Hi, we need a six-axis spot-welding robot in the catalogue, complete with its gun and with what holds it to the floor. The buyers are mid-sized car-body suppliers and the firms that build cells for them. They want one order number and a robot they can anchor to plain concrete. Drive and weld cabinets come from outside. Plan on 500 a year at a works cost of about €45,000 without the cabinets. We're a machine shop: the mill reaches about 1.2 m in one setting, and we can't grind gear flanks.

It has to carry 210 kg, gun included, with the load's centre 240 mm ahead of the tool flange and 270 mm off its axis, and reach 2700 mm from the vertical axis to the wrist centre. The three big axes should do at least 100°/s and the three wrist axes 150°/s. It must turn right round with no dead sector, because the spare tools stand behind it, and it must swap tools without anyone entering the cell. Customers' tools fit an ISO 9409-1-125 flange. The footing has to fit a 1.9 m square and the whole thing must stay under 2.3 t, for the trucks that bring it in.

The gun should press with 5 kN, pass 10 kA, weld spots 350 mm in from a panel's edge and open at least 90 mm between new caps. Caps are the usual 20 mm ones to ISO 5821. Cells reach 40 °C, with spatter and leaking cooling water about, so motors, gears and electrics need IP65.

## Design

**What the load does to each axis**

The payload weighs 2060 N. With the wrist 215 mm long, its centre lies 455 mm ahead of the wrist centre and 270 mm to the side, a lever of 529 mm. A4 and A5 must therefore hold 1.09 kN m, and A6 0.56 kN m (2060 N × 0.27 m).

Reach is made up of a shoulder 350 mm ahead of A1, a link of 1155 mm and an arm of 1200 mm. At full stretch the payload puts 3.6 kN m on A3 (2060 N × 1.73 m). A wrist of about 90 kg at 1.1 m adds 1.0 kN m. On A2 the payload makes 5.9 kN m, and with my estimates for wrist, arm and link the sum is about 11 kN m.

We can't grind gear flanks, so the six main reducers are bought two-stage cycloidal units whose own bearings carry each joint. Their ratings are 4.9, 7.0, 4.9, 1.7, 1.7 and 0.9 kN m. For cost the six axes share two motor sizes, three of each: 32 N m continuous for the big axes and 11 N m for the wrist. At A2 the motor gives 32 × 267 = 8.5 kN m before losses, so the reducer sets the limit. It does on the other axes too.

A1's drive carries no weight, only inertia. I estimate 3500 kg m² at full stretch, which the 12 kN m peak brings to 123°/s in about 0.6 s.

**Taking the weight off the shoulder**

11 kN m is too much for a 7 kN m reducer. A larger one would need a larger motor too, since 8.5 kN m also falls short, so I balance the link. A steel spring that rises from 31 to 41 kN over the 218 mm stroke would store 18 kJ, which is about 90 kg of wire at 200 J/kg. Gas does it with two 0.95 l accumulators on one hydraulic cylinder of 60 mm bore and 35 mm rod. Filled to 165 bar with the link upright, it stands at 218 bar at full reach. That is 40.7 kN on a 190 mm lever, or 7.7 kN m; I count on 7.5 after seal friction. At full reach A2 is left with under 4 kN m. Leaning right back with the arm level it carries about 5, because the balancer then pushes the same way as the payload; that is still inside its 7.

The barrel has a 5 mm wall. At the rated 350 bar its inner face sees 229 MPa, in S355. A bursting disc exposed to every stroke would fatigue, so it sits with the filling coupling behind a stop valve that is shut in work. It guards against overfilling only; after that the stroke bounds the pressure.

**Castings, and where aluminium pays**

At 500 a year, sand patterns pay for themselves and spare us the welding hours. Base, column, link arm, wrist neck and fork are ductile iron, with walls of 11 to 14 mm in the first three. The arm is A356-T6. In iron, with the same walls, it would weigh over two and a half times as much, and A3 has little torque to spare for that. The foundry heat-treats it.

The link arm is longer than the mill's reach, so it is screwed down at both hubs and milled one hub at a time. At A2 and A3 the motor's pinion is the reducer's sun gear, so both seats are ground in line. A1's motor stands beside the axis instead, which leaves the centre open for a cable tube with a 99 mm mouth.

A fixed stop at A1 would leave a dead sector. The column's lug therefore drags a sliding stop 64 mm either way before its buffer meets a bridge, which gives ±185°.

**Wrist motors at the elbow**

Motors beside the wrist would save three long shafts. But moving 33 kg from 0.3 m behind A3 to 1 m ahead of it costs about 0.4 kN m, more than A3 has left. They go on the arm's rear face and drive through tubes of 35 mm diameter and 1 mm wall. A solid bar of that diameter would whirl at 27% lower speed. I estimate 8800 rpm for the tube, against motors that turn at up to 7000. That counts on the shafts at both ends holding it straight; with free-hinged ends it would be nearer 6300, so this gets tested early; if it fails, wider tubes and arm cores must follow.

Spur gears then drive the A4 reducer and two concentric shafts to bevel gears on A5. A6 takes a ratio of 81 in its own reducer, so its slim inner shaft carries only 16.7 N m at rated torque (900 / 81 × 63 / 42). We hob and harden the spur gears and grind their bores; the bevels are bought. The gear case opposite the A5 reducer runs on a journal of the neck, so the fork is borne on both sides.

**The gun**

A scissor gun is compact, but opening 90 mm on a pivot 350 mm back swings the cap by about 15°, so the caps meet square at only one sheet thickness. I choose a C gun with a straight servo cylinder, 8 kN at peak. Its 120 mm stroke covers 100 mm of opening and 20 mm for spring and cap wear.

The C arm is copper, in the hardened CuCrZr grade, so that one piece carries force and current. It is 50 mm thick with stepped pockets on both sides. In the upper limb 8 kN makes about 3.2 kN m, or some 55 MPa, and about 2400 mm² of copper carries the current. Plates of 7075 aluminium hold the rest. A bought changer with an air-driven ball lock sits between flange and gun, and its flat cam holds without air.

**Lines, floor and assembly**

The welding lines can't pass through the wrist: the A4 reducer's bore is 34 mm and the two shafts fill it. Nine lines for weld power, the gun's motor, signals, air and water run outside the link in a conduit, over the elbow and into a spring retractor. The robot's own harness has a separate conduit. At the base, a cast wall keeps the hose couplings in a drained room below the electrics.

Standing on its 830 mm base alone, the loaded robot would right itself with about 5 kN m against some 14 kN m of overturning. An octagonal plate 1720 mm across and 40 mm thick raises that to 18 kN m, so the eight anchors work mainly in braking. A 60 mm plate would add over 400 kg and break the mass limit.

The base, A1 reducer and column go together first and are set on the anchored plate; then come A2, link arm, balancer, A3 and arm. The wrist's neck and gear room are built on the bench and slide in with the three shafts, and the fork with A5 and A6 follows; two tie screws keep the gear room shut when the wrist comes off again. The balancer is pinned on with the link upright, and draws off its rear pin once its oil is let off and a cover and the front pin are removed. Harness, dress pack and gun follow, then oil and zeroing.

**Check against the brief**

- Payload 210 kg: missed for now, as an emergency stop can overload A2's main bearings (the first weak spot below). The rest is to be tested. The brief's load takes 1.09 of 1.7 kN m on A4 and A5, and 0.56 of 0.9 on A6. Our gun welds 960 mm ahead of the flange, so its own mass and centre have still to be worked out for the wrist and A3. On A3, payload and wrist take about 4.5 of 4.9 kN m, and the arm and the lines on it use part of the rest; that sum must be completed before release, and past 4.9 A3 needs a stronger reducer.
- Reach: met, 2701 mm. A2 stops 5° above level, where a link arm of 1150 mm would give 2696 mm and miss by 4 mm. So it is 1155 mm long (2696 + 5 × cos 5°).
- Speed: met on the big axes, with 123, 115 and 112°/s against 100. The wrist's 179, 172 and 219°/s, for 150 asked, hang on the drive tubes' whirl. Full torque at full speed lasts for a move, not continuously.
- Full turn: met, 370°.
- Tool change without entry: met by the changer for tools built to its tool half. That has six M12 threads and a raised spigot, so it must get an ISO 9409-1-125 face before customers' tools fit it. The robot's flange and the caps follow their standards.
- Footing: met, 1720 of 1900 mm. The anchors' hold in plain concrete isn't shown; their pull in an emergency stop has to be calculated.
- Mass: 2182 kg as drawn, under the 2300. It stays open until A2's stronger reducer and the castings round it are sized; they may add up to 118 kg.
- Gun force: met; the cylinder is rated at 5 kN.
- Current: laid out for 12 kA; heating to be tested.
- Throat: met, 390 mm from the electrode's axis to the C arm, for 350.
- Opening: met, 100 mm for 90.
- IP65 and 40 °C: to be tested. Some through threads rely on sealant.
- Cost: not costed, so the €45,000 is unproven until prices and hours are summed. Two motor sizes, sand castings, and iron for every large casting but the arm serve it.

Weak spots, all still open:

- The balancer pulls to one side of A2's bearings. Alone it makes about 10.5 kN m of tilt at full reach, and about 14 of the rated 15 in a fast move in a hot cell, where I estimate 291 bar. A1 starting at peak torque with the arm stretched adds to this and can take the sum past the rating, so the controller limits such starts until that joint is tested. An emergency stop loads it in the same way and can't be limited like a start, so before release A2 needs a reducer with stronger main bearings, sized for the balancer, the weights and A1's peak torque together, and a wider column seat and link hub to take it. That sum, the reducer's size and the changes to both castings have still to be worked out, and the model has none of this yet.
- With the dress pack on, A4 and A6 must stay within half a turn each way. The buyers have yet to say if that suits their cells.
- The unground spur gears will be noisier than ground ones. We must measure by how much, and ask what the buyers allow.
- The deflection of the castings under load is still to be measured.

design.py (build123d, millimetres) builds the pieces and their assembly, and ends with product, the parts list, where each made piece names the folder of its shop programs. Part 1 of 6:

FILE: design.py
"""Six-axis spot-welding robot, 210 kg at 2700 mm, on its floor plate, with dress pack, tool changer and servo C gun.

Each link is drawn in a frame of its own: X forward, Y to the robot's left, Z up, the origin on the link's axis.
"""
import functools
import math
from bisect import bisect
from collections import namedtuple
from contextlib import contextmanager
from itertools import accumulate

from build123d import *


def polar(r, angle):
    return r * math.cos(math.radians(angle)), r * math.sin(math.radians(angle))


def ring(pcd, count, start=0):
    return tuple(polar(pcd / 2, start + 360 * k / count) for k in range(count))


def grid(w, h, x=0, y=0):
    return tuple((x + a * w / 2, y + b * h / 2) for a, b in ((1, 1), (-1, 1), (-1, -1), (1, -1)))


def face_x(x, way=1, y=0, z=0):
    """A face that looks along X (way 1) or against it; its second coordinate is Z."""
    return Plane((x, y, z), (0, way, 0), (way, 0, 0))


def face_y(y, way=-1, x=0, z=0):
    """A face that looks to the robot's right (way -1) or left; its second coordinate is Z."""
    return Plane((x, y, z), (-way, 0, 0), (0, way, 0))


def face_z(z, way=1, x=0, y=0):
    return Plane((x, y, z), (1, 0, 0), (0, 0, way))


def tilted(face, angle):
    """A face that looks to the right, its first coordinate sloping down by that angle."""
    x, z = polar(1, -angle)
    return Plane(face.origin, (x, 0, z), face.z_dir)


def face_round_y(r, angle, y, way):
    """The end face of a lug that lies round the Y axis, at that angle above X."""
    (x, z), (nx, nz) = polar(r, angle), polar(way, angle + 90)
    return Plane((x, y, z), (0, 1, 0), (nx, 0, nz))


def face_round_z(r, angle, z):
    """A face that looks away from the Z axis, at that angle from X; its second coordinate is Z."""
    return Plane((*polar(r, angle), z), (*polar(1, angle + 90), 0), (*polar(1, angle), 0))


# ---------------------------------------------------------------- axes
SHOULDER_X, SHOULDER_Z = 350, 675
LINK_LENGTH, ARM_LENGTH, ARM_DROP, WRIST_LENGTH = 1155, 1200, 41, 215
POSE = {"A1": 32, "A2": -111, "A3": 95, "A4": 0, "A5": 56, "A6": 0}
RANGE = {"A1": (-185, 185), "A2": (-140, -5), "A3": (-120, 155), "A4": (-350, 350), "A5": (-125, 125), "A6": (-350, 350)}
# these are the robot's own; with the dress pack on, the cell's program keeps A4 and A6 within half a turn each way
SPEED = {"A1": 123, "A2": 115, "A3": 112, "A4": 179, "A5": 172, "A6": 219}

# ---------------------------------------------------------------- standards
PITCH = {3: 0.5, 4: 0.7, 5: 0.8, 6: 1, 8: 1.25, 10: 1.5, 12: 1.75, 16: 2, 20: 2.5, 24: 3}
CLEAR = {3: 3.4, 4: 4.5, 5: 5.5, 6: 6.6, 8: 9, 10: 11, 12: 13.5, 16: 17.5, 24: 26}
HEAD = {3: 5.5, 4: 7, 5: 8.5, 6: 10, 8: 13, 10: 16, 12: 18, 16: 24}
SOCKET = {3: 2.5, 4: 3, 5: 4, 6: 5, 8: 6, 10: 8, 12: 10, 16: 14}
KEY = {14: (5, 5, 3), 15: (5, 5, 3), 19: (6, 6, 3.5), 29: (8, 5, 3), 30: (8, 5, 3), 32: (10, 8, 5), 50: (14, 6, 4)}  # DIN 6885 by shaft: width, height, depth in the shaft
BEARINGS = {"6006": (30, 55, 13), "6201": (12, 32, 10), "6204": (20, 47, 14), "6914": (70, 100, 16), "30202": (15, 35, 11.75), "32004": (20, 42, 15), "2207": (35, 72, 28), "2209": (45, 85, 28)}
STOCK = 3  # on the machined faces of castings
DRAFT, LEAST_DRAFT = 2, 1.3
LEAD = 0.5  # lead-in chamfer
SEAL_FIT = 0.3  # rubber-cased seals are this much over their bore
TIGHT, SHRUNK = 0.03, 0.05  # interference of pressed hubs and sleeves, and of a pin that goes in cold
DOWEL_OVER = 0.01  # a hardened dowel to ISO 8734 is ground to m6
DOWEL_ZONE = {"case": 0.02, "A5": 0.025, "wrist": 0.025, "bridge": 0.032}  # position of the holes of each pair of dowels
JOURNAL, GEAR_SEAT, SLIDING = 0.01, 0.04, 0.02  # over size: a shaft under a bearing (k5) or a bought gear (s6), and a hub that slides on
BEARING_SEAT = {size: outer - 0.02 for size, (_, outer, _) in BEARINGS.items()}  # N7
SPIGOT_UNDER = 0.04  # of motors and reducers; at A2 and A3 both seats are ground to size on one axis, so the pinion stands within 0.04 of the reducer's

# ---------------------------------------------------------------- drives
Motor = namedtuple("Motor", "side length flange pilot bolts screw shaft reach kg")
MAIN_MOTOR = Motor(192, 262, 16, 180, ring(215, 4, 45), 12, 32, 58, 27)  # IEC 60072 flange FF215
WRIST_MOTOR = Motor(124, 240, 12, 110, ring(145, 4, 45), 8, 19, 40, 11)

# A reducer's carrier face is z = 0; its case's flange lies between the depths front and back.
Reducer = namedtuple("Reducer", "body flange length front back carrier sun bore case_screw case_bolts carrier_screw carrier_bolts spigot scallops kg")
WRIST_BOLTS = tuple(polar(109.5, a) for a in (-20, 4, 28, 52, 128, 152, 176, 200, 250, 263, 277, 290))
A5_BOLTS = tuple(polar(76, s * a) for a in (8, 24, 88, 104, 120) for s in (1, -1))
A5_DOWELS = ring(152, 2, 40)  # they alone bear 10 kN m
A6_BOLTS = tuple(polar(88, mid + a) for mid in (90, 270) for a in range(-45, 46, 18))
REDUCER = {
    "A1": Reducer(400, 490, 150, 45, 125, 340, 150, 120, 16, ring(452, 20, 9), 16, ring(280, 16), 4, 20, 82),
    "A2": Reducer(350, 420, 125, 20, 50, 300, 45, 0, 12, ring(388, 20), 16, ring(220, 16), 4, 0, 85),
    "A3": Reducer(270, 325, 104, 22, 50, 236, 45, 0, 12, ring(300, 24), 16, ring(185, 16), 4, 0, 43),
    "A4": Reducer(200, 240, 85, 32, 72, 172, 50, 34, 10, WRIST_BOLTS, 10, ring(150, 16, 11.25), 2, 0, 19),
    "A5": Reducer(190, 236, 72, 26, 52, 170, 30, 0, 8, ring(214, 16), 10, A5_BOLTS, 2, 0, 16),
    "A6": Reducer(160, 196, 54, 10, 25, 140, 20, 0, 8, A6_BOLTS, 10, ring(104, 12, 15), 2, 0, 9),
}
RATIO = {"A1": 40, "A2": 267, "A3": 252, "A4": 55, "A5": 60, "A6": 81}
A3_PORTS = tuple(face_round_z(REDUCER["A3"].flange / 2, a, -37) for a in (97.5, 277.5))  # fill and drain, with the arm level
A1_OFFSET, A1_STAGE = 170, 6.42  # the A1 motor stands beside the axis and drives the reducer's centre gear
PINION_SEAL = 17  # the floor of a pinion's shaft seal, under its motor's face

# ---------------------------------------------------------------- floor plate and base
FLOOR_HALF, FLOOR_FLAT, FLOOR_T = 860, 505, 40
ANCHORS = ((770, 430), (430, 770), (-430, 770), (-770, 430))
FOOT_BOLTS = ((375, 290), (290, 375), (-290, 375), (-375, 290))
FOOT_PIN, FLOOR_EARTH = (335, 335), (-370, 770)
BASE_HALF, FOOT_T, FOOT_RELIEF = 415, 30, 12
BASE_DECK, BASE_TOP, BASE_CEILING, BASE_WALL = 200, 225, 193, 13
TUNNEL_Y, TUNNEL_Z, TUNNEL_W, TUNNEL_H = 302, 132, 156, 80
TOWER_X, TOWER_TOP, TOWER_W = -370, 246, 292
DECK_DRAINS = tuple(polar(232, a + b) for a in (0, 180) for b in (38, 48, 132, 142))  # they also take the screws that hold it on the mill
TUBE_D, TUBE_BORE, TUBE_SEAT = 114.3, 101.7, 110
TUBE_ENDS = (face_z(-30, -1), face_z(230))
TUBE_RING_Z, TUBE_RING_ROOT, TUBE_RING_W = -8, 106.8, 2.8  # an O-ring in the tube's seat keeps A1's oil out of the base
LINER_BORE, LINER_SEAT, LINER_L, LINER_BARB, LINER_LIP = 99, 104, 12, 0.4, 8  # a rounded liner snaps into each end and keeps the lines off the steel
DRAIN_ANGLE, SUMP_R = 11.25, 68  # between two of the carrier's screws
A1_DRAIN = face_round_z(205, DRAIN_ANGLE, 212)
# The A1 stop bears the reducer's shock rating, 24.5 kN m or 90 kN
STOP_X, STOP_TRAVEL, STOP_W, STOP_H, STOP_BACK, STOP_NOSE, LUG_R = -318, 64, 36, 54, 26, 62, 286
TONGUE_W, TONGUE_L, TONGUE_H, STOP_BUFFER_D, STOP_BUFFER_H, STOP_SQUEEZE = 24, 60, 16, 50, 30, 14
BRIDGE_X, BRIDGE_W, BRIDGE_H, BRIDGE_LEG = -310, 88, 66, 32
BRIDGE_SPAN = STOP_W + 2 * (STOP_BUFFER_H + STOP_TRAVEL)
BRIDGE_BOLTS, BRIDGE_PINS = grid(56, BRIDGE_SPAN + BRIDGE_LEG), ring(BRIDGE_SPAN + BRIDGE_LEG, 2, 90)
BOX_FACE = face_x(TOWER_X, -1, z=172)
BOX_W, BOX_H, BOX_DEPTH, PANEL_T = 320, 262, 110, 4
GASKET_T, GASKET_GAP = 2, 1.6
BOX_BOLTS, PANEL_BOLTS = grid(220, 130, y=-24), grid(292, 234)
BOARD_W, BOARD_H, BOARD_T, BOARD_AT, BOARD_LIFT = 140, 90, 1.6, (72, 46), 12
BOARD_BOLTS = grid(BOARD_W - 10, BOARD_H - 10)
BOARD_PLUGS, BOARD_INLET = tuple(19 * (k - 2.5) for k in range(6)), (-20, -24)
Housing = namedtuple("Housing", "at span")  # bulkhead housings of sizes 24B, 10B and 16B have their holes on 130, 83 and 103 x 32
HOUSINGS = {"Motor socket": Housing((-66, -34), 130), "Wrist socket": Housing((-76, 24), 83), "Weld socket": Housing((72, -34), 103)}
ROUND_SOCKETS, COUPLINGS = tuple((-18 - 38 * k, 80) for k in range(4)), tuple((-10 + 40 * k, -97) for k in range(3))
PARTITION_Y, PARTITION_T, WEEP_HOLES = -68, 8, ((90, 78), (-90, 78))  # air and water have a drained room of their own under the electrics
# A split frame on the box's back seals the electrics' room from the base; each cable has a grommet of its own size
ENTRY_Y, ENTRY_W, ENTRY_H, ENTRY_T, ENTRY_BOLTS = -26, 150, 66, 12, grid(136, 46)
MAIN_POWER_D, POWER_D, RESOLVER_D, LINE_D, WATER_D = 13, 11, 7, 12, 15
GROMMETS = {name: (d, [(side * 19 * (k + 0.5), ENTRY_Y + 16 * row) for row in rows for k in range(3)])
            for name, d, side, rows in (("Motor socket", MAIN_POWER_D, -1, [-1]), ("Wrist socket", POWER_D, -1, [0]), ("gun", LINE_D, -1, [1]), ("weld", LINE_D, 1, [-1]), ("resolver", RESOLVER_D, 1, [0, 1]))}
PANEL_EARTHS, BOX_EARTH, BASE_EARTH = ((-100, -97), (-136, 24)), face_z(10, x=-112, y=-24), face_z(FOOT_T, x=-385, y=232)

# ---------------------------------------------------------------- column
COLUMN_FOOT = BASE_TOP + REDUCER["A1"].back
COLUMN_R, DRUM_R, DRUM_RIGHT, DRUM_LEFT = 245, 235, -67, 73
COLUMN_DECK, COLUMN_WALL = 450, 11
# x, underside, top, right, left, fullness
COLUMN_ROWS = [(-517, 588, 628, -140, 95, 3), (-505, 562, 654, -155, 110, 3.5), (-480, 533, 674, -163, 122, 4), (-447, 505, 682, -166, 132, 4), (-380, 456, 684, -168, 150, 4),
               (-250, 384, 690, -165, 165, 4), (-100, 362, 702, -155, 165, 4), (35, 362, 738, -115, 142, 4), (125, 362, 800, -63, 104, 4),
               (250, 374, 868, -60, 70, 4), (350, 410, 890, -58, 64, 4), (490, 502, 830, -54, 58, 4)]
RIM_REAR, RIM_FRONT, RIM_UNDER = -310, 100, 640  # a bead inside the rim of the motor's well, which ties both flanks together behind the shoulder
PIVOT_X, PIVOT_Z, PIVOT_FACE, PIVOT_DEPTH = -447, 608, -225, 80
BRACKET_FACE, BRACKET_BOLTS, BRACKET_T = face_z(425, x=20, y=-185), ((22, 0), (-22, 0)), 10
BRACKET_CLAMPS, BRACKET_EARTH, TAIL_CLAMP = (-172, -282), (-25, -100), face_z(692, x=-352)

# ---------------------------------------------------------------- link arm
A2_FACE, A3_FACE, HUB_GRIP = -76, -200, 32  # the two carriers' faces; the wall that their screws pass
LINK_WALL, LINK_LUG = 14, -143
# z, half width, outer face, ridge, inner face, the outer and the inner flat as shares of the width
LINK_ROWS = [(-207, 26, -172, -132, -93, 0.8, 0.9), (-198, 66, -178, -135, -93, 0.8, 0.9), (-170, 122, -198, -144, -93, 0.84, 0.94), (-100, 185, -252, -168, -93, 0.86, 0.96),
             (0, 214, -332, -205, -94, 0.84, 0.95), (100, 208, -394, -250, -98, 0.78, 0.84), (200, 188, -416, -280, -122, 0.73, 0.7), (300, 168, -423, -298, -165, 0.72, 0.68),
             (450, 146, -424, -312, -196, 0.72, 0.68), (600, 133, -419, -319, -206, 0.72, 0.68), (750, 131, -410, -319, -207, 0.72, 0.7), (900, 138, -394, -308, -207, 0.72, 0.78),
             (1035, 154, -362, -284, -206, 0.8, 0.9), (1155, 170, -314, -256, -206, 0.88, 0.95), (1235, 150, -290, -246, -206, 0.87, 0.95), (1290, 102, -275, -240, -206, 0.82, 0.93),
             (1315, 54, -268, -237, -206, 0.78, 0.9), (1322, 22, -266, -236, -206, 0.78, 0.9)]
LINK_BOSSES = ((62, 640), (62, 490), (-62, 640), (-62, 490))
HUB_RELIEFS, RELIEF_W = (168, 145), 18  # a cast ring between each hub's seal and its screws
HUB_CLAMPS = tuple(ring(d, 8, 11.25) for d in HUB_RELIEFS)  # for the screws that hold the hubs on the mill
BOSS_FACE = -431
CONDUIT_FACE = Plane((0, -433.5, 600), (0, *polar(1, 86)), (0, *polar(1, 176)))  # the dress pack leans in by 4 degrees
CONDUIT_SPAN, CLAMP_BOLTS, CLAMP_RISE, CLAMP_FOOT = 650, ((32, 0), (-32, 0)), 66, 10
DRESS_D, HARNESS_D, RETRACTOR_D, CLAMP_LIFT = 78, 54, 104, 30
CRANK, BALANCER_Y, CRANK_FACE = 195, -262, -325
FORK_INNER, FORK_OUTER = 22, 26  # the cheeks' faces, from the rod's axis
CRANK_PIN_D, CRANK_PIN_L, CRANK_SPACER_L, CRANK_DRAW = 42, 118, 12, 0.3  # the pin's flange stands off by the draw, so that its shoulder clamps the bearing
BUFFER_D, BUFFER_H = 40, 26
A2_BUFFERS = (face_round_y(262, 0, -94, -1), face_round_y(262, 72, -94, 1))

# ---------------------------------------------------------------- arm
ARM_REAR, ARM_FRONT, ARM_LEFT, ARM_WALL = -195, 770, 140, 11
ARM_RIGHT = A3_FACE + REDUCER["A3"].back
ARM_ROWS = [(ARM_REAR - STOCK, -212, 165, -137, 137, 6), (-100, -208, 168, -136, 135, 5.5), (20, -198, 166, -134, 132, 4.6), (200, -176, 126, -127, 127, 3.4), (400, -162, 88, -118, 118, 2.6),
            (550, -158, 79, -116, 116, 2.25), (690, -160, 79, -119, 119, 2.03), (ARM_FRONT + STOCK, -161, 79, -120, 120, 2)]
SCOOP_D = 90  # the flutes above and below each flank, as the x, y and z of their middle lines
ARM_SCOOPS = (((190, 162, 93), (290, 137, 83), (390, 117, 77), (520, 103, 84), (640, 97, 88), (750, 97, 94)), ((130, 165, -150), (220, 149, -138), (320, 143, -130), (420, 140, -131), (540, 137, -138)))
FLANK_Y, FLANK_RISE, FLANK_FLARE = 124, 21, 26
FLANK = ((312, 4, 16), (312, -62, 28), (540, -66, 300), (740, -50, 6), (740, -32, 6), (540, -12, 300))  # the raised flat between the flutes
A3_BUFFERS = (face_round_y(215, -6, -166, -1), face_round_y(215, 41, -166, 1))
ARM_EYE = face_z(-209, -1, ARM_REAR + 14)  # for tying up the wrist motors' cables
TRAY_Z, TRAY_T, TRAY_X, TRAY_Y, TRAY_L, TRAY_W = 162, 6, 330, 88, 460, 400
TRAY_REAR, TRAY_FRONT, POST_Z = ((212, 28), (212, -28)), ((510, 28), (510, -28)), 92
HOOD_H, HOOD_T, HOOD_FLANGE, HOOD_BOLTS, TRAY_EARTH = 76, 2, 22, grid(400, 380), (170, -166)
HOOD_L, GUARD_WALL, GUARD_GRIP = TRAY_L - 16, 2.5, 6  # the edges that the lines are paid out over wear round guards
ARM_CLAMPS = (face_y(-126, x=520, z=36), tilted(face_y(-132, x=722, z=12), 24))
SADDLE_FACE, SADDLE_BOLTS, SADDLE_D = face_z(174, x=-112), ((38, 0), (-38, 0)), HARNESS_D - 8

# ---------------------------------------------------------------- wrist
WRIST_D, PLATE_T, HOUSING_T = 240, 48, 72
A4_FACE = ARM_FRONT + PLATE_T + HOUSING_T + REDUCER["A4"].back
INPUT_MODULE, STAGE_TEETH, WHEEL_W = 1.5, 120, 14
# A6 takes most of its ratio in its reducer, so that its slim shafts carry only 16.7 N m at rated torque and 41 at peak
PINION_TEETH = {"A4": 24, "A5": 24, "A6": 30}
WHEEL_TEETH = {axis: STAGE_TEETH - teeth for axis, teeth in PINION_TEETH.items()}
SHAFT_R = INPUT_MODULE * STAGE_TEETH / 2
SHAFT_ANGLE = {"A4": 90, "A5": 225, "A6": 315}
SHAFTS = tuple(polar(SHAFT_R, a) for a in SHAFT_ANGLE.values())
WHEEL_AT = {"A6": 6, "A5": 24, "A4": 42}  # ahead of the bearing plate
WRIST_DOWELS = (polar(106, 40), polar(106, 164))
WRIST_TIES, TIE_SINK = (polar(109.5, 16), polar(109.5, 188)), 14  # they keep the gear room shut while the wrist is off the arm
PINION_SEAT, PINION_JOURNAL, PINION_TAIL, SHIM_T = 40, 46, 84, 1
# The gear housing covers the outer rings of the A4 and A5 pinions. The A6 pinion is wider than its rings, so two screwed washers reach under it
RETAINER_D, RETAINER_T, RETAINER_R = 12, 1, INPUT_MODULE * (PINION_TEETH["A6"] + 2) / 2 + HEAD[4] / 2 + 0.2
RETAINERS = tuple(polar(RETAINER_R, SHAFT_ANGLE["A6"] + 180 + a) for a in (30, -30))
SPACER_L = PINION_SEAT - 2 * BEARINGS["6204"][2]
HUB_D, HUB_L, HUB_SPIGOT, DRIVE_TUBE_D, DRIVE_TUBE_WALL = 35, 44, 12, 35, 1  # whirls at 8800 rpm, a quarter above the fastest motor
HUB_REAR, HUB_FRONT = ARM_REAR + 6, ARM_FRONT + 1
HUB_COLLAR_D, HUB_COLLAR_L = 38, 10  # a split plate behind it presses the front hub on with 15 kN, and spares the tube
DRIVE_TUBE_L = HUB_FRONT - HUB_REAR - 2 * (HUB_L - HUB_SPIGOT)
Bevel = namedtuple("Bevel", "module teeth width bore front back hub")
BIG_BEVEL, SMALL_BEVEL = Bevel(3, 24, 10, 30, 31, 52, 37), Bevel(2.5, 20, 12, 15, 17, 30, 24)  # front and back from the apex
NECK_ROOT, NECK_FLANGE, NECK_HEAD_R, NECK_RIGHT, NECK_MOUTH = A4_FACE - ARM_LENGTH, 22, 64, -68, 80
GEAR_FACE = ARM_FRONT + PLATE_T - ARM_LENGTH
HOLLOW_L, HOLLOW_D, HOLLOW_TAIL = -GEAR_FACE - WHEEL_AT["A5"] - BIG_BEVEL.front - 2, 35, 29
INNER_L, INNER_TAIL = -GEAR_FACE + BEARINGS["6201"][2] - SMALL_BEVEL.front, 14  # the tail passes through the needles without touching them
# Two drawn cups hold the inner shaft's nose straight: it tilts 0.4 mrad at rated torque and 0.9 at peak.
# Their seat is reamed to N6 once the mitre gear is pressed on over it, so that fit cannot close it.
NEEDLE_W, NEEDLE_SPAN, NEEDLE_SEAT = 16, 36, 20.98
A5_FACE, A5_GRIP, A6_FACE = 60, 16, 197
COVER_GRIP, COVER_WASHER_D, COVER_WASHER_T = 9.4, 15, 1.6  # hardened washers keep the A5 case's screws from sinking into the round cover
FORK_LEFT, FORK_FRONT = A5_FACE + REDUCER["A5"].front, A6_FACE - REDUCER["A6"].back
CROSS_MODULE, CROSS_TEETH, CROSS_W = 2, (63, 42), 16
CROSS_X = CROSS_MODULE * sum(CROSS_TEETH) / 2
CROSS_SEAT, CROSS_GEAR = 42, 95  # from the wrist's middle plane
SLEEVE_D, SLEEVE_NOSE, SLEEVE_END = 56, 45, CROSS_GEAR - SHIM_T - 0.1
# Each cross shaft runs in two tapered roller bearings, back to back; at peak torque they bear 4.4 and 3.1 kN of their static 27 and 14.6.
SLEEVE_BORES = tuple((BEARINGS[size][1] + 0.02, BEARINGS[size][2]) for size in ("32004", "30202"))  # H7; pressing the sleeve in closes them by 0.015
CROSS_SHOULDER = SLEEVE_END - BEARINGS["30202"][2] - SHIM_T  # a chosen shim on it sets their preload
CASE_Y, CASE_T, CASE_FLOOR, CASE_GRIP, COVER_T = -72, 44, 22, 10, 18
CASE_BOLTS, CASE_DOWELS, CASE_DOWEL_DEPTH = ((126, 30), (126, -30), (104, 36), (104, -36)), ((119, 50), (119, -50)), 15
# The gear case is the fork's second cheek: it runs on a journal of the neck, in a bearing that floats along the A5 axis
SUPPORT_D, SUPPORT_L, SUPPORT_SEAT = BEARINGS["6914"][0] - 0.03, BEARINGS["6914"][2], 13
SUPPORT_RELIEF_D, SUPPORT_RELIEF, CASE_SEAL_D, CASE_SEAL_W = 93, 0.5, 62, 7
CASE_STEP_X, CASE_STEP = 135, 13  # the case's nose lies over the wall round the A6 reducer
COVER_BOLTS = tuple((x, s * z) for x, z in ((-68, 40), (0, 76), (75, 59), (149, 35)) for s in (1, -1))
COVER_PLUGS = ((0, 0), (16, 50))
# Each gear room has two plugs opposite each other. With one above the other they fill, vent and drain it; a quarter turn of A4 further they show its level.
NECK_PORTS, A5_PORTS = tuple(face_z(way * NECK_HEAD_R, way) for way in (1, -1)), ring(144, 2, 90)
FORK_PORTS = tuple(Plane((127, 0, way * 81), (0, 1, 0), (-1, 0, way)) for way in (1, -1))
A5_BUFFERS = (face_z(49, x=-118), face_z(-49, -1, -118))
GUARD_FACE, GUARD_UNDER, GUARD_T = face_z(96, x=NECK_ROOT + 10), face_z(-96, -1, NECK_ROOT + 10), 3
FLANGE_D, FLANGE_BORE, FLANGE_SINK, FLANGE_HOLES = 160, 80, 10.5, ring(125, 12, 90)  # ISO 9409-1-125-11-M10; the first hole takes the pin

# ---------------------------------------------------------------- mastering
# A gauge pushes the cartridge's pin onto the notch of the next link, and finds its deepest point at these angles; on A6 a blade goes through two notches.
MASTERING = {"A1": 0, "A2": -120, "A3": 90, "A4": 0, "A5": 0, "A6": 0}
GAUGE_W, GAUGE_T, GAUGE_RISE, GAUGE_BOLTS = 38, 16, 22, ((13, 0), (-13, 0))
GAUGE_NOSE, GAUGE_GAP, NOTCH_D, NOTCH_L, NOTCH_HEAD = 15, 1, 6, 6, 3
GAUGE_REACH = GAUGE_T / 2 + GAUGE_NOSE + GAUGE_GAP + NOTCH_HEAD  # from a holder's middle to its notch's seat
# the holders' faces, on which the cartridge points against the second coordinate, and the notches' seats
A1_GAUGE, A1_NOTCH = Plane((-COLUMN_R - GAUGE_REACH - BRIDGE_X, 0, BRIDGE_H), (0, 1, 0), (0, 0, 1)), face_round_z(COLUMN_R, 180, BASE_TOP - TOWER_TOP - BRIDGE_H - GAUGE_RISE)
A2_GAUGE = face_z(SHOULDER_Z + DRUM_R + 4, x=SHOULDER_X, y=A2_FACE + 3 + GAUGE_REACH)
A2_NOTCH = Plane(Rot(0, -90 - MASTERING["A2"], 0) * face_y(A2_FACE + 3, 1, z=DRUM_R + 4 + GAUGE_RISE).location)
A3_GAUGE = Plane((0, LINK_LUG + GAUGE_REACH, -204), (-1, 0, 0), (0, 0, -1))
A3_NOTCH = face_y(LINK_LUG, 1, z=LINK_LENGTH + A3_GAUGE.origin.Z - GAUGE_RISE)
A4_NOTCH, A4_OVERHANG, A4_HOLDER_BOLTS = face_z(96, x=NECK_ROOT + 10, y=13), 62, ((-7, 9), (-7, -9))
A4_GAUGE_FACE = face_y(WRIST_D / 2 - 2, 1, z=10 - A4_OVERHANG)
A5_GAUGE = Plane((-116, 49 + GAUGE_REACH, 0), (0, 0, 1), (-1, 0, 0))
A5_NOTCH = Plane((A5_GAUGE.origin.X - GAUGE_RISE, 49, 0), (0, 0, 1), (0, 1, 0))

# ---------------------------------------------------------------- counterbalance, along X from its rear pivot
EYE_R, EYE_W, BARREL_D, BORE_D, ROD_D = 68, 60, 70, 60, 35
BARREL_FROM, BLOCK_FROM, BLOCK_T, BLOCK_W, BLOCK_H, BARREL_IN = 72, 300, 60, 96, 270, 30
ACCUMULATOR_Z, GLAND_BOLTS, GLAND_T, GALLERY = 104, ring(80, 6), 24, 40
# The barrel is butt-welded right through to a round neck of the eye, whose spigot backs the root: a fast full stroke ranges over 22 MPa there
EYE_FOOT, EYE_FOOT_W, WELD_BORE, WELD_BORE_L, WELD_SPIGOT, WELD_BEVEL = 59, 72, 61, 12, 5, 2
# The seals go on over cones of 20 degrees, and pass the galleries and the spanner flats without touching them
HEAD_BORE, ROD_NOSE_D, ROD_NOSE_L, SEAL_LEAD = 63, 32, 18, 4
# Its stroke of 218 drives 0.41 l into 1.67 l of gas. Filled to 165 bar upright, it rests at 218 bar at full reach, pulls 41 kN and takes 7.5 kN m off A2.
# A fast move makes 272 bar, and 291 in a cell at 40 C. The stroke bounds this, so only overfilling can pass the rating:
# the bursting disc sits with the filling coupling behind a stop valve, which is shut in work and keeps every pulse from them.
RATED_BAR, BURST_BAR, FILL_Y, FILL_Z, STOP_SEAT = 350, 195, -70, 18, 30
PISTON_L, ROD_L, ROD_END, ROD_END_R, ROD_END_W, ROD_STUD_D, ROD_STUD_L = 30, 430, 64, 48, 38, 22, 34
# grooves as (root, start, width): U-rings to ISO 5597, the wiper to ISO 6195; the strips keep metal off metal
PISTON_SEAL, ROD_SEAL, ROD_WIPER, GLAND_SEAL = (50, -19, 8), (45, 10, 8), (43, 30, 4), (58.2, -9, 5.4)
STRIP_T, STRIP_W, PISTON_STRIPS, ROD_STRIPS, SEAL_GAP = 1.5, 5, (-27, -8), (-7, 22), 0.3
BELLOWS_FOLDS, BELLOWS_PITCH, BELLOWS_ROOT, BELLOWS_CREST = 14, 8, 44, 76  # 460 of wall; the folds are 320 long at full reach

# ---------------------------------------------------------------- gun: the origin at the flange, Z along the electrodes
GUN_ANGLE, CHANGER_D, CHANGER_T, ADAPTER_T = 45, 200, 60, 20
ADAPTER_BOLTS, CHEEK_BOLTS = ring(125, 6, 30), (-60, -10, 40)
GUN_HALF, CHEEK_T = 80, 20
ELECTRODE_X, GUN_GAP, GUN_OPEN = 458, 20, 80
GUN_RESERVE = 20  # stroke past the touch of new caps: 4 for the arm's spring at 8 kN and 8 for the wear of each cap
GUN_STROKE = GUN_OPEN + GUN_GAP + GUN_RESERVE
HEAD_X, HEAD_TOP, HEAD_T = 392, -100, 60
SPINE_X, SPINE_T, SPINE_TOP, SPINE_FOOT = 560, 90, 40, -538
SIDE_BOLTS = ((430, -130), (480, -130), (530, -130), (582, -134), (582, -156))
SIDE_PINS, ROOT_PINS = ((582, -113), (582, -177)), ((578, -489), (634, -489))
ROOT_WASHER_D, ROOT_WASHER_T = 30, 6  # four class 12.9 screws at 60 kN hold 2000 N m by friction; 8 kN at the caps make 1180
ACTUATOR_SIDE, ACTUATOR_L, ACTUATOR_BOLTS = 112, 250, grid(90, 90)
TRANSFORMER_L, TRANSFORMER_H, TRANSFORMER_BOLTS = 185, 310, grid(110, 200, y=-150)
TERMINALS = ((672, 702), (774, 802))
BUS_Y, BUS_T, RETURN_T = -35, 40, 25
C_ARM_T, C_ARM_POCKET, C_ARM_STEP, C_ARM_EDGE, INSULATION = 50, 21, 10, 3, 3
C_ARM = [(520, -440, 6), (520, -540, 6), (598, -540, 30), (848, -690, 40), (848, -1056, 75), (690, -1046, 40), (486, -943, 12), (440, -943, 4), (440, -998, 10), (500, -1022, 40),
         (655, -1143, 60), (964, -1175, 140), (964, -650, 100), (668, -470, 20), (655, -440, 6)]
C_ARM_WEB = [(708, -511, 12), (708, -590, 12), (862, -682, 54), (862, -1071, 89), (705, -1061, 12), (705, -1134, 12), (950, -1159, 126), (950, -658, 86)]
C_ARM_FLOOR = [(718, -529, 12), (718, -584, 12), (872, -676, 64), (872, -1082, 99), (715, -1072, 12), (715, -1125, 12), (940, -1148, 116), (940, -664, 76)]
TAPE_AT, TAPE_ANGLE, TAPE_W, TAPE_T = (585, -1032), 35, 25, 1
ROOT_BOLTS, RETURN_BOLTS, GUIDE_BOLTS = grid(56, 66, 606, -489), ((672, -505), (672, -545)), ((540, 0), (560, 0))
TIP_Z, ROOT_UNDER, GUIDE_Z, GUIDE_H, GUIDE_T = -943, -540, -683, 43, 60
HOLDER_TOP, HOLDER_T, ROD_PLATE_T, HOLDER_BOLTS = -525, 70, 23, grid(64, 36)
ROD_PILOT, ROD_PIN, ROD_SINK = 3, (14, 0), 13  # the rod plate is centred on the cylinder's rod, clocked by a dowel and held by one M12 from below
HOLDER_WASHER_D, HOLDER_WASHER_T = 21, 4  # each spreads its screw's 17 kN to 73 MPa on the insulating flange
BUSH_D, BUSH_FLANGE_D, BUSH_FLANGE_T, KEEPER_T, KEEPER_BOLTS = 46, 54, 3, 7, grid(48, 46)
SHANK_D, SHANK_L, NOSE_L, CAP_RISE = 40, 246, 16, 25  # ISO 5821 caps, 20 across, on a 1:10 taper
CAP_MOUTH, CAP_GRIP, CAP_DRAW, CAP_SLOPE, NOSE_BORE = 15, 10, 3, 0.05, 8  # the cap stands off its shoulder by the draw
SEAL_ROOM, SEAL_DEPTH = 1.75, 3.2  # an O-ring lies in the relief of each wetted thread, in a mouth this much wider
SHUNT_BOLTS, SHUNT_TOP, SHUNT_CENTRE, SHUNT_R, SHUNT_ARC, BRAID_D = ((512, 538), (335, 365)), -385, (406, -405), 115, (28, 215), 19
MANIFOLD_T, MANIFOLD_H, MANIFOLD_Z, MANIFOLD_BOLTS = 66, 110, -85, ((0, 44), (0, -44))
MANIFOLD_ROWS, MANIFOLD_OUTLETS, MANIFOLD_FEED, GALLERY_DROP = 17, (10, 30), 53, 18
SHELF_BOLTS, SHELF_T, BOX_SCREWS = ((0, -200), (0, -280)), 6, ((0, 62), (0, -62))
WATER_IN, WATER_OUT, TIP_IN, TIP_OUT = 58, 34, 47, 27  # above the holder's underside, and below the arm's tip


# ================================================================ features
FEATURES = {}  # each piece's machined features, in the order they are cut
_open = []


def piece(build):
    """Builds a piece once, and keeps the list of its features."""
    @functools.cache
    @functools.wraps(build)
    def built(*sizes, **named):
        _open.append([])
        part = build(*sizes, **named)
        FEATURES[id(part)] = _open.pop()
        return part
    return built


def note(kind, **sizes):
    _open[-1].append({"kind": kind, **sizes})


def outline(points):
    """A polygon; a third number rounds that corner."""
    area = sum(a[0] * b[1] - b[0] * a[1] for a, b in zip(points, [*points[1:], points[0]]))
    with BuildSketch() as sketch:
        Polygon(*[p[:2] for p in (points if area > 0 else points[::-1])], align=None)
        for x, y, r in (p for p in points if len(p) > 2):
            fillet(sketch.vertices().sort_by_distance((x, y, 0))[0], r)
    return sketch.sketch


def oblong(w, h, r=0, x=0, y=0):
    return outline([(*p, r) if r else p for p in grid(w, h, x, y)])


def disc(d, points=((0, 0),)):
    with BuildSketch() as sketch:
        with Locations(*points):
            Circle(d / 2)
    return sketch.sketch


def hexagon(across):
    return outline(ring(across / math.cos(math.pi / 6), 6))


def slot(length, width, x=0, y=0, angle=0):
    with BuildSketch() as sketch:
        with Locations((x, y)):
            SlotOverall(length, width, rotation=angle)
    return sketch.sketch


def sector(inner, outer, first, last, r):
    with BuildSketch() as sketch:
        with BuildLine():
            CenterArc((0, 0), outer, first, last - first)
            CenterArc((0, 0), inner, first, last - first)
            for angle in (first, last):
                Line(polar(inner, angle), polar(outer, angle))
        make_face()
        fillet(sketch.vertices(), r)
    return sketch.sketch


def raised(plane, sketch, height, mode=Mode.ADD):
    extrude(plane * sketch, height, dir=plane.z_dir, mode=mode)


def lug(plane, inner, outer, first, last, height):
    """A cast lug round the plane's origin, with its draft."""
    less = height * math.tan(math.radians(LEAST_DRAFT))
    turn = math.degrees(less / inner)
    loft([plane * sector(inner, outer, first, last, 9), plane.offset(height) * sector(inner + less, outer - less, first + turn, last - turn, 9 - less)], ruled=True)


def spun(profile, plane=Plane.XY, points=((0, 0),), mode=Mode.ADD):
    """Revolves (radius, height) corners about the plane's normal, at each point."""
    solid = Solid.revolve((Plane.XZ * outline(profile)).face(), 360, Axis.Z)
    add([plane.location * Pos(*p) * solid for p in points], mode=mode)


def sleeve(outer, inner, z0, z1, plane=Plane.XY, points=((0, 0),), mode=Mode.ADD):
    spun([(inner / 2, z0), (outer / 2, z0), (outer / 2, z1), (inner / 2, z1)], plane, points, mode)


def boss(plane, d, height, points=((0, 0),), r=3):
    """A cast boss under that face, with its stock and draft."""
    spun([(0, STOCK), (d / 2, STOCK, r), (d / 2 + height * math.tan(math.radians(DRAFT)), -height), (0, -height)], plane, points)


def pad(plane, w, h, r, height, stock=STOCK):
    """A cast pad under that face, with its stock and draft."""
    grow = (height + stock) * math.tan(math.radians(DRAFT))
    loft([plane.offset(stock) * oblong(w, h, r), plane.offset(-height) * oblong(w + 2 * grow, h + 2 * grow, r + grow)], ruled=True)


def plate(sketch, thickness, plane=Plane.XY):
    """The blank of a flat piece."""
    raised(plane, sketch, thickness)
    note("plate", plane=plane, sketch=sketch, depth=thickness)


def steps(z, *lengths, lead=LEAD, inside=False):
    """The (radius, z) corners of a row of (diameter, length), each outer corner chamfered."""
    way, corners = -1 if inside else 1, []
    for k, (d, length) in enumerate(lengths):
        rise = [way * (d - lengths[j][0]) / 2 if 0 <= j < len(lengths) else math.inf for j in (k - 1, k + 1)]
        a, b = (max(r, 0) if r < lead + 0.5 else lead for r in rise)
        corners += [(d / 2 - way * a, z), (d / 2, z + a)] if a else [(d / 2, z)]
        z += length
        corners += [(d / 2, z - b), (d / 2 - way * b, z)] if b else [(d / 2, z)]
    return [p for k, p in enumerate(corners) if not k or math.dist(p, corners[k - 1]) > 1e-6]


def turned(outer, inner=()):
    """A piece turned about Z, from its outer corners and those of its bore, both with z rising."""
    spun([*outer, *(inner[::-1] if inner else [(0, outer[-1][1]), (0, outer[0][1])])])
    note("turned", outer=outer, inner=inner)


def shank(outer, plane=Plane.XY):
    """Turns the end of a milled piece about the plane's normal, down to these corners."""
    spun([*outer, (100, outer[-1][1]), (100, outer[0][1])], plane, mode=Mode.SUBTRACT)
    note("shank", plane=plane, outer=outer)


def groove(d, root, z, width):
    sleeve(*((d + 1, root) if root < d else (root, d - 1)), z, z + width, mode=Mode.SUBTRACT)
    note("groove", d=d, root=root, z=z, width=width)


def threaded(d, z0, z1, pitch=None):
    note("thread", d=d, pitch=pitch or PITCH[d], z0=z0, z1=z1)


def sawn(d, bore, length):
    sleeve(d, bore, 0, length)
    note("sawn", d=d, bore=bore, length=length)


def faced(plane, sketch, stock=STOCK + 1, free=True):
    """Mills away what stands above the plane inside the sketch; free: the cutter may run past it."""
    raised(plane, sketch, stock, Mode.SUBTRACT)
    note("face" if free else "pocket", plane=plane.offset(stock), sketch=sketch, depth=stock)


def pocket(plane, sketch, depth, through=False):
    raised(plane, sketch, -depth, Mode.SUBTRACT)
    note("pocket", plane=plane, sketch=sketch, depth=depth, through=through)


def seat(plane, d, depth, points=((0, 0),), cored=0, lead=LEAD, through=False, angle=90):
    """A bored seat with its lead-in, a cone of that angle; cored is the hole that is there already."""
    mouth = [(d / 2, -drill_point(2 * lead, angle)), (d / 2 + lead, 0)] if lead else [(d / 2, 0)]
    spun([(0, -depth), (d / 2, -depth), *mouth, (0, 0)], plane, points, Mode.SUBTRACT)
    note("seat", plane=plane, points=points, d=d, depth=depth, cored=cored, lead=lead, through=through, angle=angle)


def drill_point(d, angle=140):
    return d / 2 / math.tan(math.radians(angle / 2))


def drilled(plane, points, d, depth, blind=False):
    spun([(0, -depth - blind * drill_point(d)), (d / 2, -depth), (d / 2, 0), (0, 0)], plane, points, Mode.SUBTRACT)
    note("drill", plane=plane, points=points, d=d, depth=depth, through=not blind)


def stepped_hole(kind, plane, points, d, core, depth, beyond, angle, **more):
    under = [(0, -depth - beyond - drill_point(core, angle)), (core / 2, -depth - beyond), (core / 2, -depth)] if beyond else [(0, -depth)]
    spun([*under, (d / 2, -depth), (d / 2, 0), (0, 0)], plane, points, Mode.SUBTRACT)
    note(kind, plane=plane, points=points, d=d, core=core, depth=depth, beyond=beyond, through=not beyond, angle=angle, **more)


def reamed(plane, points, d, depth, through=False):
    stepped_hole("ream", plane, points, d, d - 0.25, depth, 0 if through else 2, 118)


def tapped(plane, points, d, depth, through=False, pitch=None):
    pitch = pitch or PITCH[d]
    stepped_hole("tap", plane, points, d, d - pitch, depth, 0 if through else 2 * pitch, 140, pitch=pitch)


def sunk(plane, points, d, height):
    """Counterbores or spot faces whose floor is the plane."""
    sleeve(d, 0, 0, height, plane, points, Mode.SUBTRACT)
    note("sink", plane=plane.offset(height), points=points, d=d, depth=height)


def keyway(d, z0, z1):
    w, h, sunk_in = KEY[d]
    top = d / 2 + h - sunk_in + 0.3
    raised(face_z(z0), oblong(top, w, x=top / 2), z1 - z0, Mode.SUBTRACT)
    note("keyway", w=w, top=top, z0=z0, z1=z1)


def keyseat(d, z, length):
    pocket(face_x(d / 2 + LEAD, z=z), slot(length + KEY[d][0], KEY[d][0], angle=90), KEY[d][2] + LEAD)


def fitted_key(d, z, length):
    raised(face_x(d / 2 - KEY[d][2], z=z), slot(length, KEY[d][0], angle=90), KEY[d][1])


def flank(module, teeth, backlash):
    """(radius, half the tooth's angle) along an involute flank of 20 degrees, from root to tip."""
    pitch = module * teeth / 2
    base = pitch * math.cos(math.radians(20))

    def involute(r):
        angle = math.acos(min(base / r, 1))
        return math.tan(angle) - angle
    half = (math.pi * module / 2 - backlash) / 2 / pitch + involute(pitch)
    return [(r, math.degrees(half - involute(r))) for r in (pitch + module * k for k in (-1.25, -0.7, 0, 0.55, 1.1))]


def toothed(module, teeth, z0, z1, backlash=0.1):
    """Cuts spur teeth into the blank; one tooth points along X."""
    side, half = flank(module, teeth, backlash), 180 / teeth
    low, high = [polar(r, a - half) for r, a in side], [polar(r, half - a) for r, a in side]
    with BuildSketch(face_z(z0)) as gap:
        with BuildLine():
            Polyline(low[1], low[0], high[0], high[1])
            ThreePointArc(low[1], low[2], low[4])
            ThreePointArc(high[1], high[2], high[4])
            Line(low[4], high[4])
        make_face()
    cut = Solid.extrude(gap.sketch.face(), (0, 0, z1 - z0))
    add([Rot(0, 0, half * (2 * k + 1)) * cut for k in range(teeth)], mode=Mode.SUBTRACT)
    note("teeth", module=module, teeth=teeth, z0=z0, z1=z1, backlash=backlash)


def even(rows, count):
    """Rows at even steps, on curves that pass through the given ones and never overshoot them."""
    spans = [math.hypot(b[0] - a[0], max(abs(v - u) for u, v in zip(a[1:5], b[1:5]))) for a, b in zip(rows, rows[1:])]
    rates = [[(v - u) / h for u, v in zip(a, b)] for a, b, h in zip(rows, rows[1:], spans)]
    slopes = [rates[0], *([2 * p * q / (p + q) if p * q > 0 else 0 for p, q in zip(a, b)] for a, b in zip(rates, rates[1:])), rates[-1]]
    out = []
    for i in range(count):
        s, k = i * sum(spans) / (count - 1), 0
        while k < len(spans) - 1 and s > spans[k]:
            s, k = s - spans[k], k + 1
        t, h = s / spans[k], spans[k]
        out.append([(1 + 2 * t) * (1 - t) ** 2 * a + t * (1 - t) ** 2 * h * p + t * t * (3 - 2 * t) * b + t * t * (t - 1) * h * q
                    for a, b, p, q in zip(rows[k], rows[k + 1], slopes[k], slopes[k + 1])])
    return out


def full_section(x, under, top, right, left, fullness):
    """A section across X between an ellipse and a rectangle, drafted both ways from the parting at Y = 0."""
    middle, half, edges = (under + top) / 2, (top - under) / 2, []
    for wide in (left, right):
        lean = min(math.tan(math.radians(DRAFT + 1)) * abs(wide), 0.6 * half)
        turns = [k * math.pi / 400 for k in range(401)]
        rise = [abs(math.sin(t)) ** (2 / fullness) if 0 < k < 400 else 0 for k, t in enumerate(turns)]
        fine = [Vector(x, wide * r, middle + (half - lean * r * (1 - r * r)) * math.copysign(abs(math.cos(t)) ** (2 / fullness), math.cos(t))) for t, r in zip(turns, rise)]
        run = [0, *accumulate((b - a).length for a, b in zip(fine, fine[1:]))]
        spots = [(bisect(run, run[-1] * k / 12) - 1, run[-1] * k / 12) for k in range(1, 12)]
        points = [fine[0], *(fine[i] + (fine[i + 1] - fine[i]) * ((s - run[i]) / (run[i + 1] - run[i])) for i, s in spots), fine[-1]]
        ways = [Vector(0, way * wide, -lean).normalized() * (run[-1] / 12) for way in (1, -1)]
        edges.append(Edge.make_spline(points, ways, parameters=list(range(13)), scale=False))
    return Wire(edges)


def flowing(rows, wall=0, count=22):
    """A smooth body along X; with a wall, the room inside it."""
    return Solid.make_loft([full_section(x, z0 + wall, z1 - wall, y0 + wall, y1 - wall, n) for x, z0, z1, y0, y1, n in even(rows, count)])


def ridged(rows, wall=0, count=56):
    """A body along Z with a flat on each side and a ridge in front and behind; with a wall, the room inside it."""
    sections = []
    for z, half, outer, ridge, inner, outer_flat, inner_flat in even(rows, count):
        w = half - 1.15 * wall
        fall = w * math.tan(math.radians(LEAST_DRAFT))  # the flats are drafted from a flat parting at X = 0
        side = [(w * outer_flat, outer + wall + fall * outer_flat, 0.2), (w, ridge, 0.1), (w * inner_flat, inner - wall - fall * inner_flat, 0.2)]
        corners = [(Vector(x, y, z), blend) for x, y, blend in side + [(-x, y, blend) for x, y, blend in side[::-1]]]
        bends = [(p + (corners[k - 1][0] - p) * blend, p, p + (corners[(k + 1) % 6][0] - p) * blend) for k, (p, blend) in enumerate(corners)]
        edges = []
        for k, bend in enumerate(bends):
            run = [bend[2], *{2: [Vector(0, inner - wall, z)], 5: [Vector(0, outer + wall, z)]}.get(k, []), bends[(k + 1) % 6][0]]
            edges += [Edge.make_bezier(*bend), *map(Edge.make_line, run, run[1:])]
        sections.append(Wire(edges))
    return Solid.make_loft(sections)


def annulus(outer, inner):
    with BuildSketch() as sketch:
        Circle(outer / 2)
        Circle(inner / 2, mode=Mode.SUBTRACT)
    return sketch.sketch


def pilot_bore(d):
    """The milled seat of a motor's or reducer's spigot, which keeps its catalogue size."""
    return d + (0.15 if d > 200 else 0.1)


def motor_seat(plane, motor, at=(0, 0), cored=0):
    seat(plane, pilot_bore(motor.pilot), 5, (at,), cored)
    tapped(plane, [(at[0] + u, at[1] + v) for u, v in motor.bolts], motor.screw, 1.5 * motor.screw + 4)

def notch_seat(plane):
    reamed(plane, [(0, 0)], NOTCH_D, NOTCH_L + 1)


def blade_notch():
    """In line with the flange's pin."""
    return slot(14, 6, y=FLANGE_D / 2 + 5, angle=90)


def both_halves(points):
    return (*points, *((-x, -y) for x, y in points))


# ================================================================ base
def base_plan(z, inset=0):
    """The pedestal's eight-sided plan at that height."""
    front, side, corner = 386 - 0.74 * z - 1.25 * inset, 413 - 0.05 * z - inset, 462 - 0.6 * z - 1.3 * inset
    quarter = [(front, (corner - front) / 0.6, 110 - inset), (corner - 0.6 * side, side, 34 - inset)]
    half = quarter + [(-x, y, r) for x, y, r in quarter[::-1]]
    return face_z(z) * outline(half + [(-x, -y, r) for x, y, r in half])


def base_recess(grow=0):
    """The step in the pedestal's front."""
    with BuildPart() as part:
        loft([face_z(z) * oblong(w + 2 * grow, h + 2 * grow, 22 + grow, x=340) for z, w, h in ((105 - grow, 190, 150), (BASE_TOP, 250, 200))], ruled=True)
        fillet(part.edges().group_by(Axis.Z)[0], 10 + grow)
    return part.part


@functools.cache
def base_form():
    with BuildPart() as part:
        loft([base_plan(FOOT_RELIEF + 6), base_plan(BASE_DECK)], ruled=True)
        fillet(part.edges().group_by(Axis.Z)[-1], 18)
        add(base_recess(), mode=Mode.SUBTRACT)
        # rim and four feet
        spun([(0, FOOT_RELIEF), (BASE_HALF - 8, FOOT_RELIEF), (BASE_HALF - 9, FOOT_T - 3, 5), (0, FOOT_T - 3)])
        foot = outline([(BASE_HALF, 225, 40), (BASE_HALF, 312, 36), (312, BASE_HALF, 36), (190, BASE_HALF, 20), (190, 300, 20), (320, 130, 20)])
        for flip in (foot, foot.mirror(Plane.XZ)):
            for turn in (0, 180):
                sole = Pos(0, 0, FOOT_RELIEF) * Rot(0, 0, turn) * flip
                extrude(sole, FOOT_T + STOCK - FOOT_RELIEF, dir=(0, 0, 1))
                extrude(sole, FOOT_RELIEF + STOCK, dir=(0, 0, -1))
        raised(face_z(FOOT_RELIEF), oblong(440, 2 * BASE_HALF - 2), 14)
        # the reducer's seat, and the tower for the stop and the connector box
        boss(face_z(BASE_TOP + REDUCER["A1"].spigot), 410, 40)
        pad(face_z(TOWER_TOP, x=TOWER_X + 59), 122, TOWER_W, 14, TOWER_TOP - 20)
        pad(face_z(BASE_DECK + 8, x=-240), 100, 230, 14, 100)
        raised(BOX_FACE, oblong(340, 250, 12, y=-10), 12, Mode.SUBTRACT)  # a core forms the box's seat
    return part.part


@functools.cache
def base_core():
    with BuildPart() as part:
        loft([base_plan(FOOT_RELIEF + 22, BASE_WALL), base_plan(BASE_DECK - 16, BASE_WALL)], ruled=True)
        fillet(part.edges().group_by(Axis.Z)[-1], 8)
        add(base_recess(BASE_WALL), mode=Mode.SUBTRACT)
        for y in (TUNNEL_Y, -TUNNEL_Y):  # fork-lift tunnels, each with a port to the middle
            raised(face_x(-400, y=y, z=TUNNEL_Z + 20), oblong(TUNNEL_W + 60, TUNNEL_H + 58, 26, x=math.copysign(21, y)), 800, Mode.SUBTRACT)
            raised(face_x(-300, y=y, z=TUNNEL_Z), oblong(TUNNEL_W, TUNNEL_H, 18), 600)
        raised(face_y(TUNNEL_Y, z=TUNNEL_Z), oblong(120, 50, 15), 2 * TUNNEL_Y)
        spun([(0, -60), (305, -60), (310, FOOT_RELIEF), (308, 45), (175, 60), (170, BASE_CEILING - STOCK, 4), (52, BASE_CEILING - STOCK), (50, BASE_TOP + 45), (0, BASE_TOP + 45)])
        raised(BOX_FACE.offset(12), oblong(170, 130, 24, y=-52), -200)  # the harness's way
        raised(face_z(60, x=TOWER_X + 66), oblong(70, TOWER_W - 34, 14), 154)
    return part.part


@piece
def make_base():
    reducer = REDUCER["A1"]
    top, under = face_z(BASE_TOP + reducer.spigot), face_z(0, -1)
    with BuildPart() as part:
        add(base_form())
        add(base_core(), mode=Mode.SUBTRACT)
        for x, y in grid(604, 550):
            faced(under, oblong(236, 290, x=x, y=y))
        sunk(face_z(BASE_CEILING, -1), reducer.carrier_bolts, 28, STOCK + 1)
        faced(top, annulus(420, 330))
        seat(top, pilot_bore(reducer.carrier), reducer.spigot, cored=96)
        faced(top, annulus(340, 90))
        seat(face_z(BASE_TOP), TUBE_SEAT, BASE_TOP - BASE_CEILING + STOCK, cored=98, through=True)
        drilled(face_z(BASE_TOP), reducer.carrier_bolts, CLEAR[16], BASE_TOP - BASE_CEILING)
        faced(face_z(FOOT_T), disc(50, both_halves(FOOT_BOLTS)), free=False)
        faced(BASE_EARTH, disc(56), free=False)
        tapped(BASE_EARTH, [(0, 0)], 8, 14)
        drilled(under, both_halves(FOOT_BOLTS), 25, FOOT_T)
        reamed(under, both_halves([(FOOT_PIN[0], -FOOT_PIN[1])]), 20, FOOT_T + STOCK, through=True)
        faced(face_z(TOWER_TOP), oblong(130, TOWER_W + 10, x=TOWER_X + 59))
        pocket(face_z(TOWER_TOP, x=STOP_X), oblong(TONGUE_W + 0.3, TONGUE_L + 2 * (STOP_TRAVEL + STOP_SQUEEZE + 6), 7), TONGUE_H + 0.5)
        reamed(face_z(TOWER_TOP, x=BRIDGE_X), BRIDGE_PINS, 16, 18)
        tapped(face_z(TOWER_TOP, x=BRIDGE_X), BRIDGE_BOLTS, 16, 28)
        tapped(BOX_FACE, BOX_BOLTS, 8, 18)
        drilled(face_z(BASE_DECK), DECK_DRAINS, 9, 20)
        drilled(face_z(BASE_TOP), [polar(SUMP_R, DRAIN_ANGLE)], 12, 18, blind=True)  # A1's oil drains from under the reducer to the front
        tapped(A1_DRAIN.offset(1.5), [(0, 0)], 16, 15, pitch=1.5)
        drilled(A1_DRAIN.offset(1.5), [(0, 0)], 14, 137, blind=True)
    return part.part


# ================================================================ rotating column
A2_SEAT = face_y(A2_FACE + REDUCER["A2"].back, x=SHOULDER_X, z=SHOULDER_Z)
A1_PLUG, COLUMN_EARTH = face_y(COLUMN_R + 1, 1, z=404), face_y(COLUMN_R + 1, 1, 42, 408)
A2_MOTOR_FACE = face_y(DRUM_LEFT + 8, 1, SHOULDER_X, SHOULDER_Z)
A1_MOTOR_FACE = face_z(COLUMN_DECK, x=-A1_OFFSET)
PIVOT = face_y(PIVOT_FACE, x=PIVOT_X, z=PIVOT_Z)
COLUMN_PLUGS, EYE_PAD = ((0, 150), (0, -150)), face_z(SHOULDER_Z + DRUM_R + 4, x=SHOULDER_X, y=8)
COLUMN_DRAINS, TIE_HOLES = tuple((-281, 30 * (k - 2.5)) for k in range(6)), tuple((-250 + 40 * k, 610) for k in range(5))  # both also hold it on the mill


@functools.cache
def column_form():
    shoulder = face_y(0, x=SHOULDER_X, z=SHOULDER_Z)
    with BuildPart() as part:
        add(flowing(COLUMN_ROWS, count=34))
        spun([(0, COLUMN_FOOT - STOCK), (COLUMN_R, COLUMN_FOOT - STOCK), (COLUMN_R, 398, 22), (150, 436, 60), (0, 442)])
        spun([(0, -DRUM_RIGHT), (DRUM_R - 2, -DRUM_RIGHT, 5), (DRUM_R + 1, 0), (DRUM_R - 2, 3 - DRUM_LEFT, 22), (0, 3 - DRUM_LEFT)], shoulder)
        pad(A2_MOTOR_FACE, 200, 200, 20, 20)
        boss(A2_MOTOR_FACE, 40, 20, COLUMN_PLUGS)
        boss(PIVOT, 112, 110, r=8)
        for first, last in ((128, 146), (250, 269)):  # the lugs that the link arm's buffers meet
            lug(shoulder, DRUM_R + 4, 287, first, last, 106)
            lug(shoulder, DRUM_R - 15, 290, first - 1, last + 1, 60)
            lug(face_y(0, 1, SHOULDER_X, SHOULDER_Z), DRUM_R - 15, 290, 179 - last, 181 - first, 24)
        pad(face_z(EYE_PAD.origin.Z, x=SHOULDER_X, y=-12), 72, 92, 12, 14, stock=0)
        pad(TAIL_CLAMP, 90, 34, 14, 14)
        for way in (1, -1):  # pads for the conduit bracket and the A1 oil plug
            pad(face_y(way * (COLUMN_R + 1), way, BRACKET_FACE.origin.X, 391), 80, 72, 8, 130, stock=0)
    return part.part


@functools.cache
def column_cores():
    """The hollow of the body with the motor's well, the A1 gear room, and the A2 gear room."""
    shoulder = face_y(0, x=SHOULDER_X, z=SHOULDER_Z)
    with BuildPart() as hollow:
        add(flowing(COLUMN_ROWS[2:11], COLUMN_WALL))
        raised(face_y(200), outline([(RIM_REAR, RIM_UNDER, 8), (RIM_FRONT, RIM_UNDER, 8), (RIM_FRONT, 900), (RIM_REAR, 900)]), 400, Mode.SUBTRACT)
        spun([(0, 300), (COLUMN_R + 6, 300), (COLUMN_R + 6, 404, 6), (220, 404, 8), (220, COLUMN_DECK - 12, 16), (0, COLUMN_DECK - 12)], mode=Mode.SUBTRACT)
        raised(face_z(300), oblong(300, 400, x=-185), COLUMN_DECK - 312, Mode.SUBTRACT)
        sleeve(2 * DRUM_R - 16, 0, -200, 200, shoulder, mode=Mode.SUBTRACT)
        sleeve(100, 0, -110, 0, PIVOT, mode=Mode.SUBTRACT)
        spun([(0, -130), (19.5, -130), (19.5, STOCK), (18, 40), (0, 40)], PIVOT)
        raised(face_z(COLUMN_DECK - 11), outline([(-290, -118, 30), (-70, -118, 60), (78, -62, 40), (80, 0), (78, 72, 40), (-50, 134, 60), (-290, 134, 30), (-294, 0)]), 400)
        raised(face_x(-300), outline([(-140, 820), (0, 826), (140, 820), (140, 850), (-140, 850)]), 390, Mode.SUBTRACT)  # the print's draft
        raised(A1_MOTOR_FACE.offset(STOCK), oblong(196, 196, 16), -30, Mode.SUBTRACT)
        sleeve(152, 0, COLUMN_DECK - 30, COLUMN_DECK - 2, mode=Mode.SUBTRACT)
    with BuildPart() as a1_room:
        r = REDUCER["A1"].body / 2
        spun([(0, COLUMN_FOOT - 20), (r - STOCK, COLUMN_FOOT - 20), (r - STOCK, COLUMN_FOOT + 14), (r + 4, COLUMN_FOOT + 20), (r + 4, 396, 6), (140, 418, 20), (56, 418), (56, COLUMN_DECK + 10), (0, COLUMN_DECK + 10)])
    with BuildPart() as a2_room:
        r, floor = REDUCER["A2"].body / 2, REDUCER["A2"].back - REDUCER["A2"].length - 4
        spun([(0, 100), (213, 100), (216, 41), (214, STOCK, 3), (r - STOCK, STOCK), (r - STOCK, -16), (r + 4, -22), (r + 4, floor, 12), (0, floor)], A2_SEAT)
    return hollow.part + a1_room.part, a2_room.part
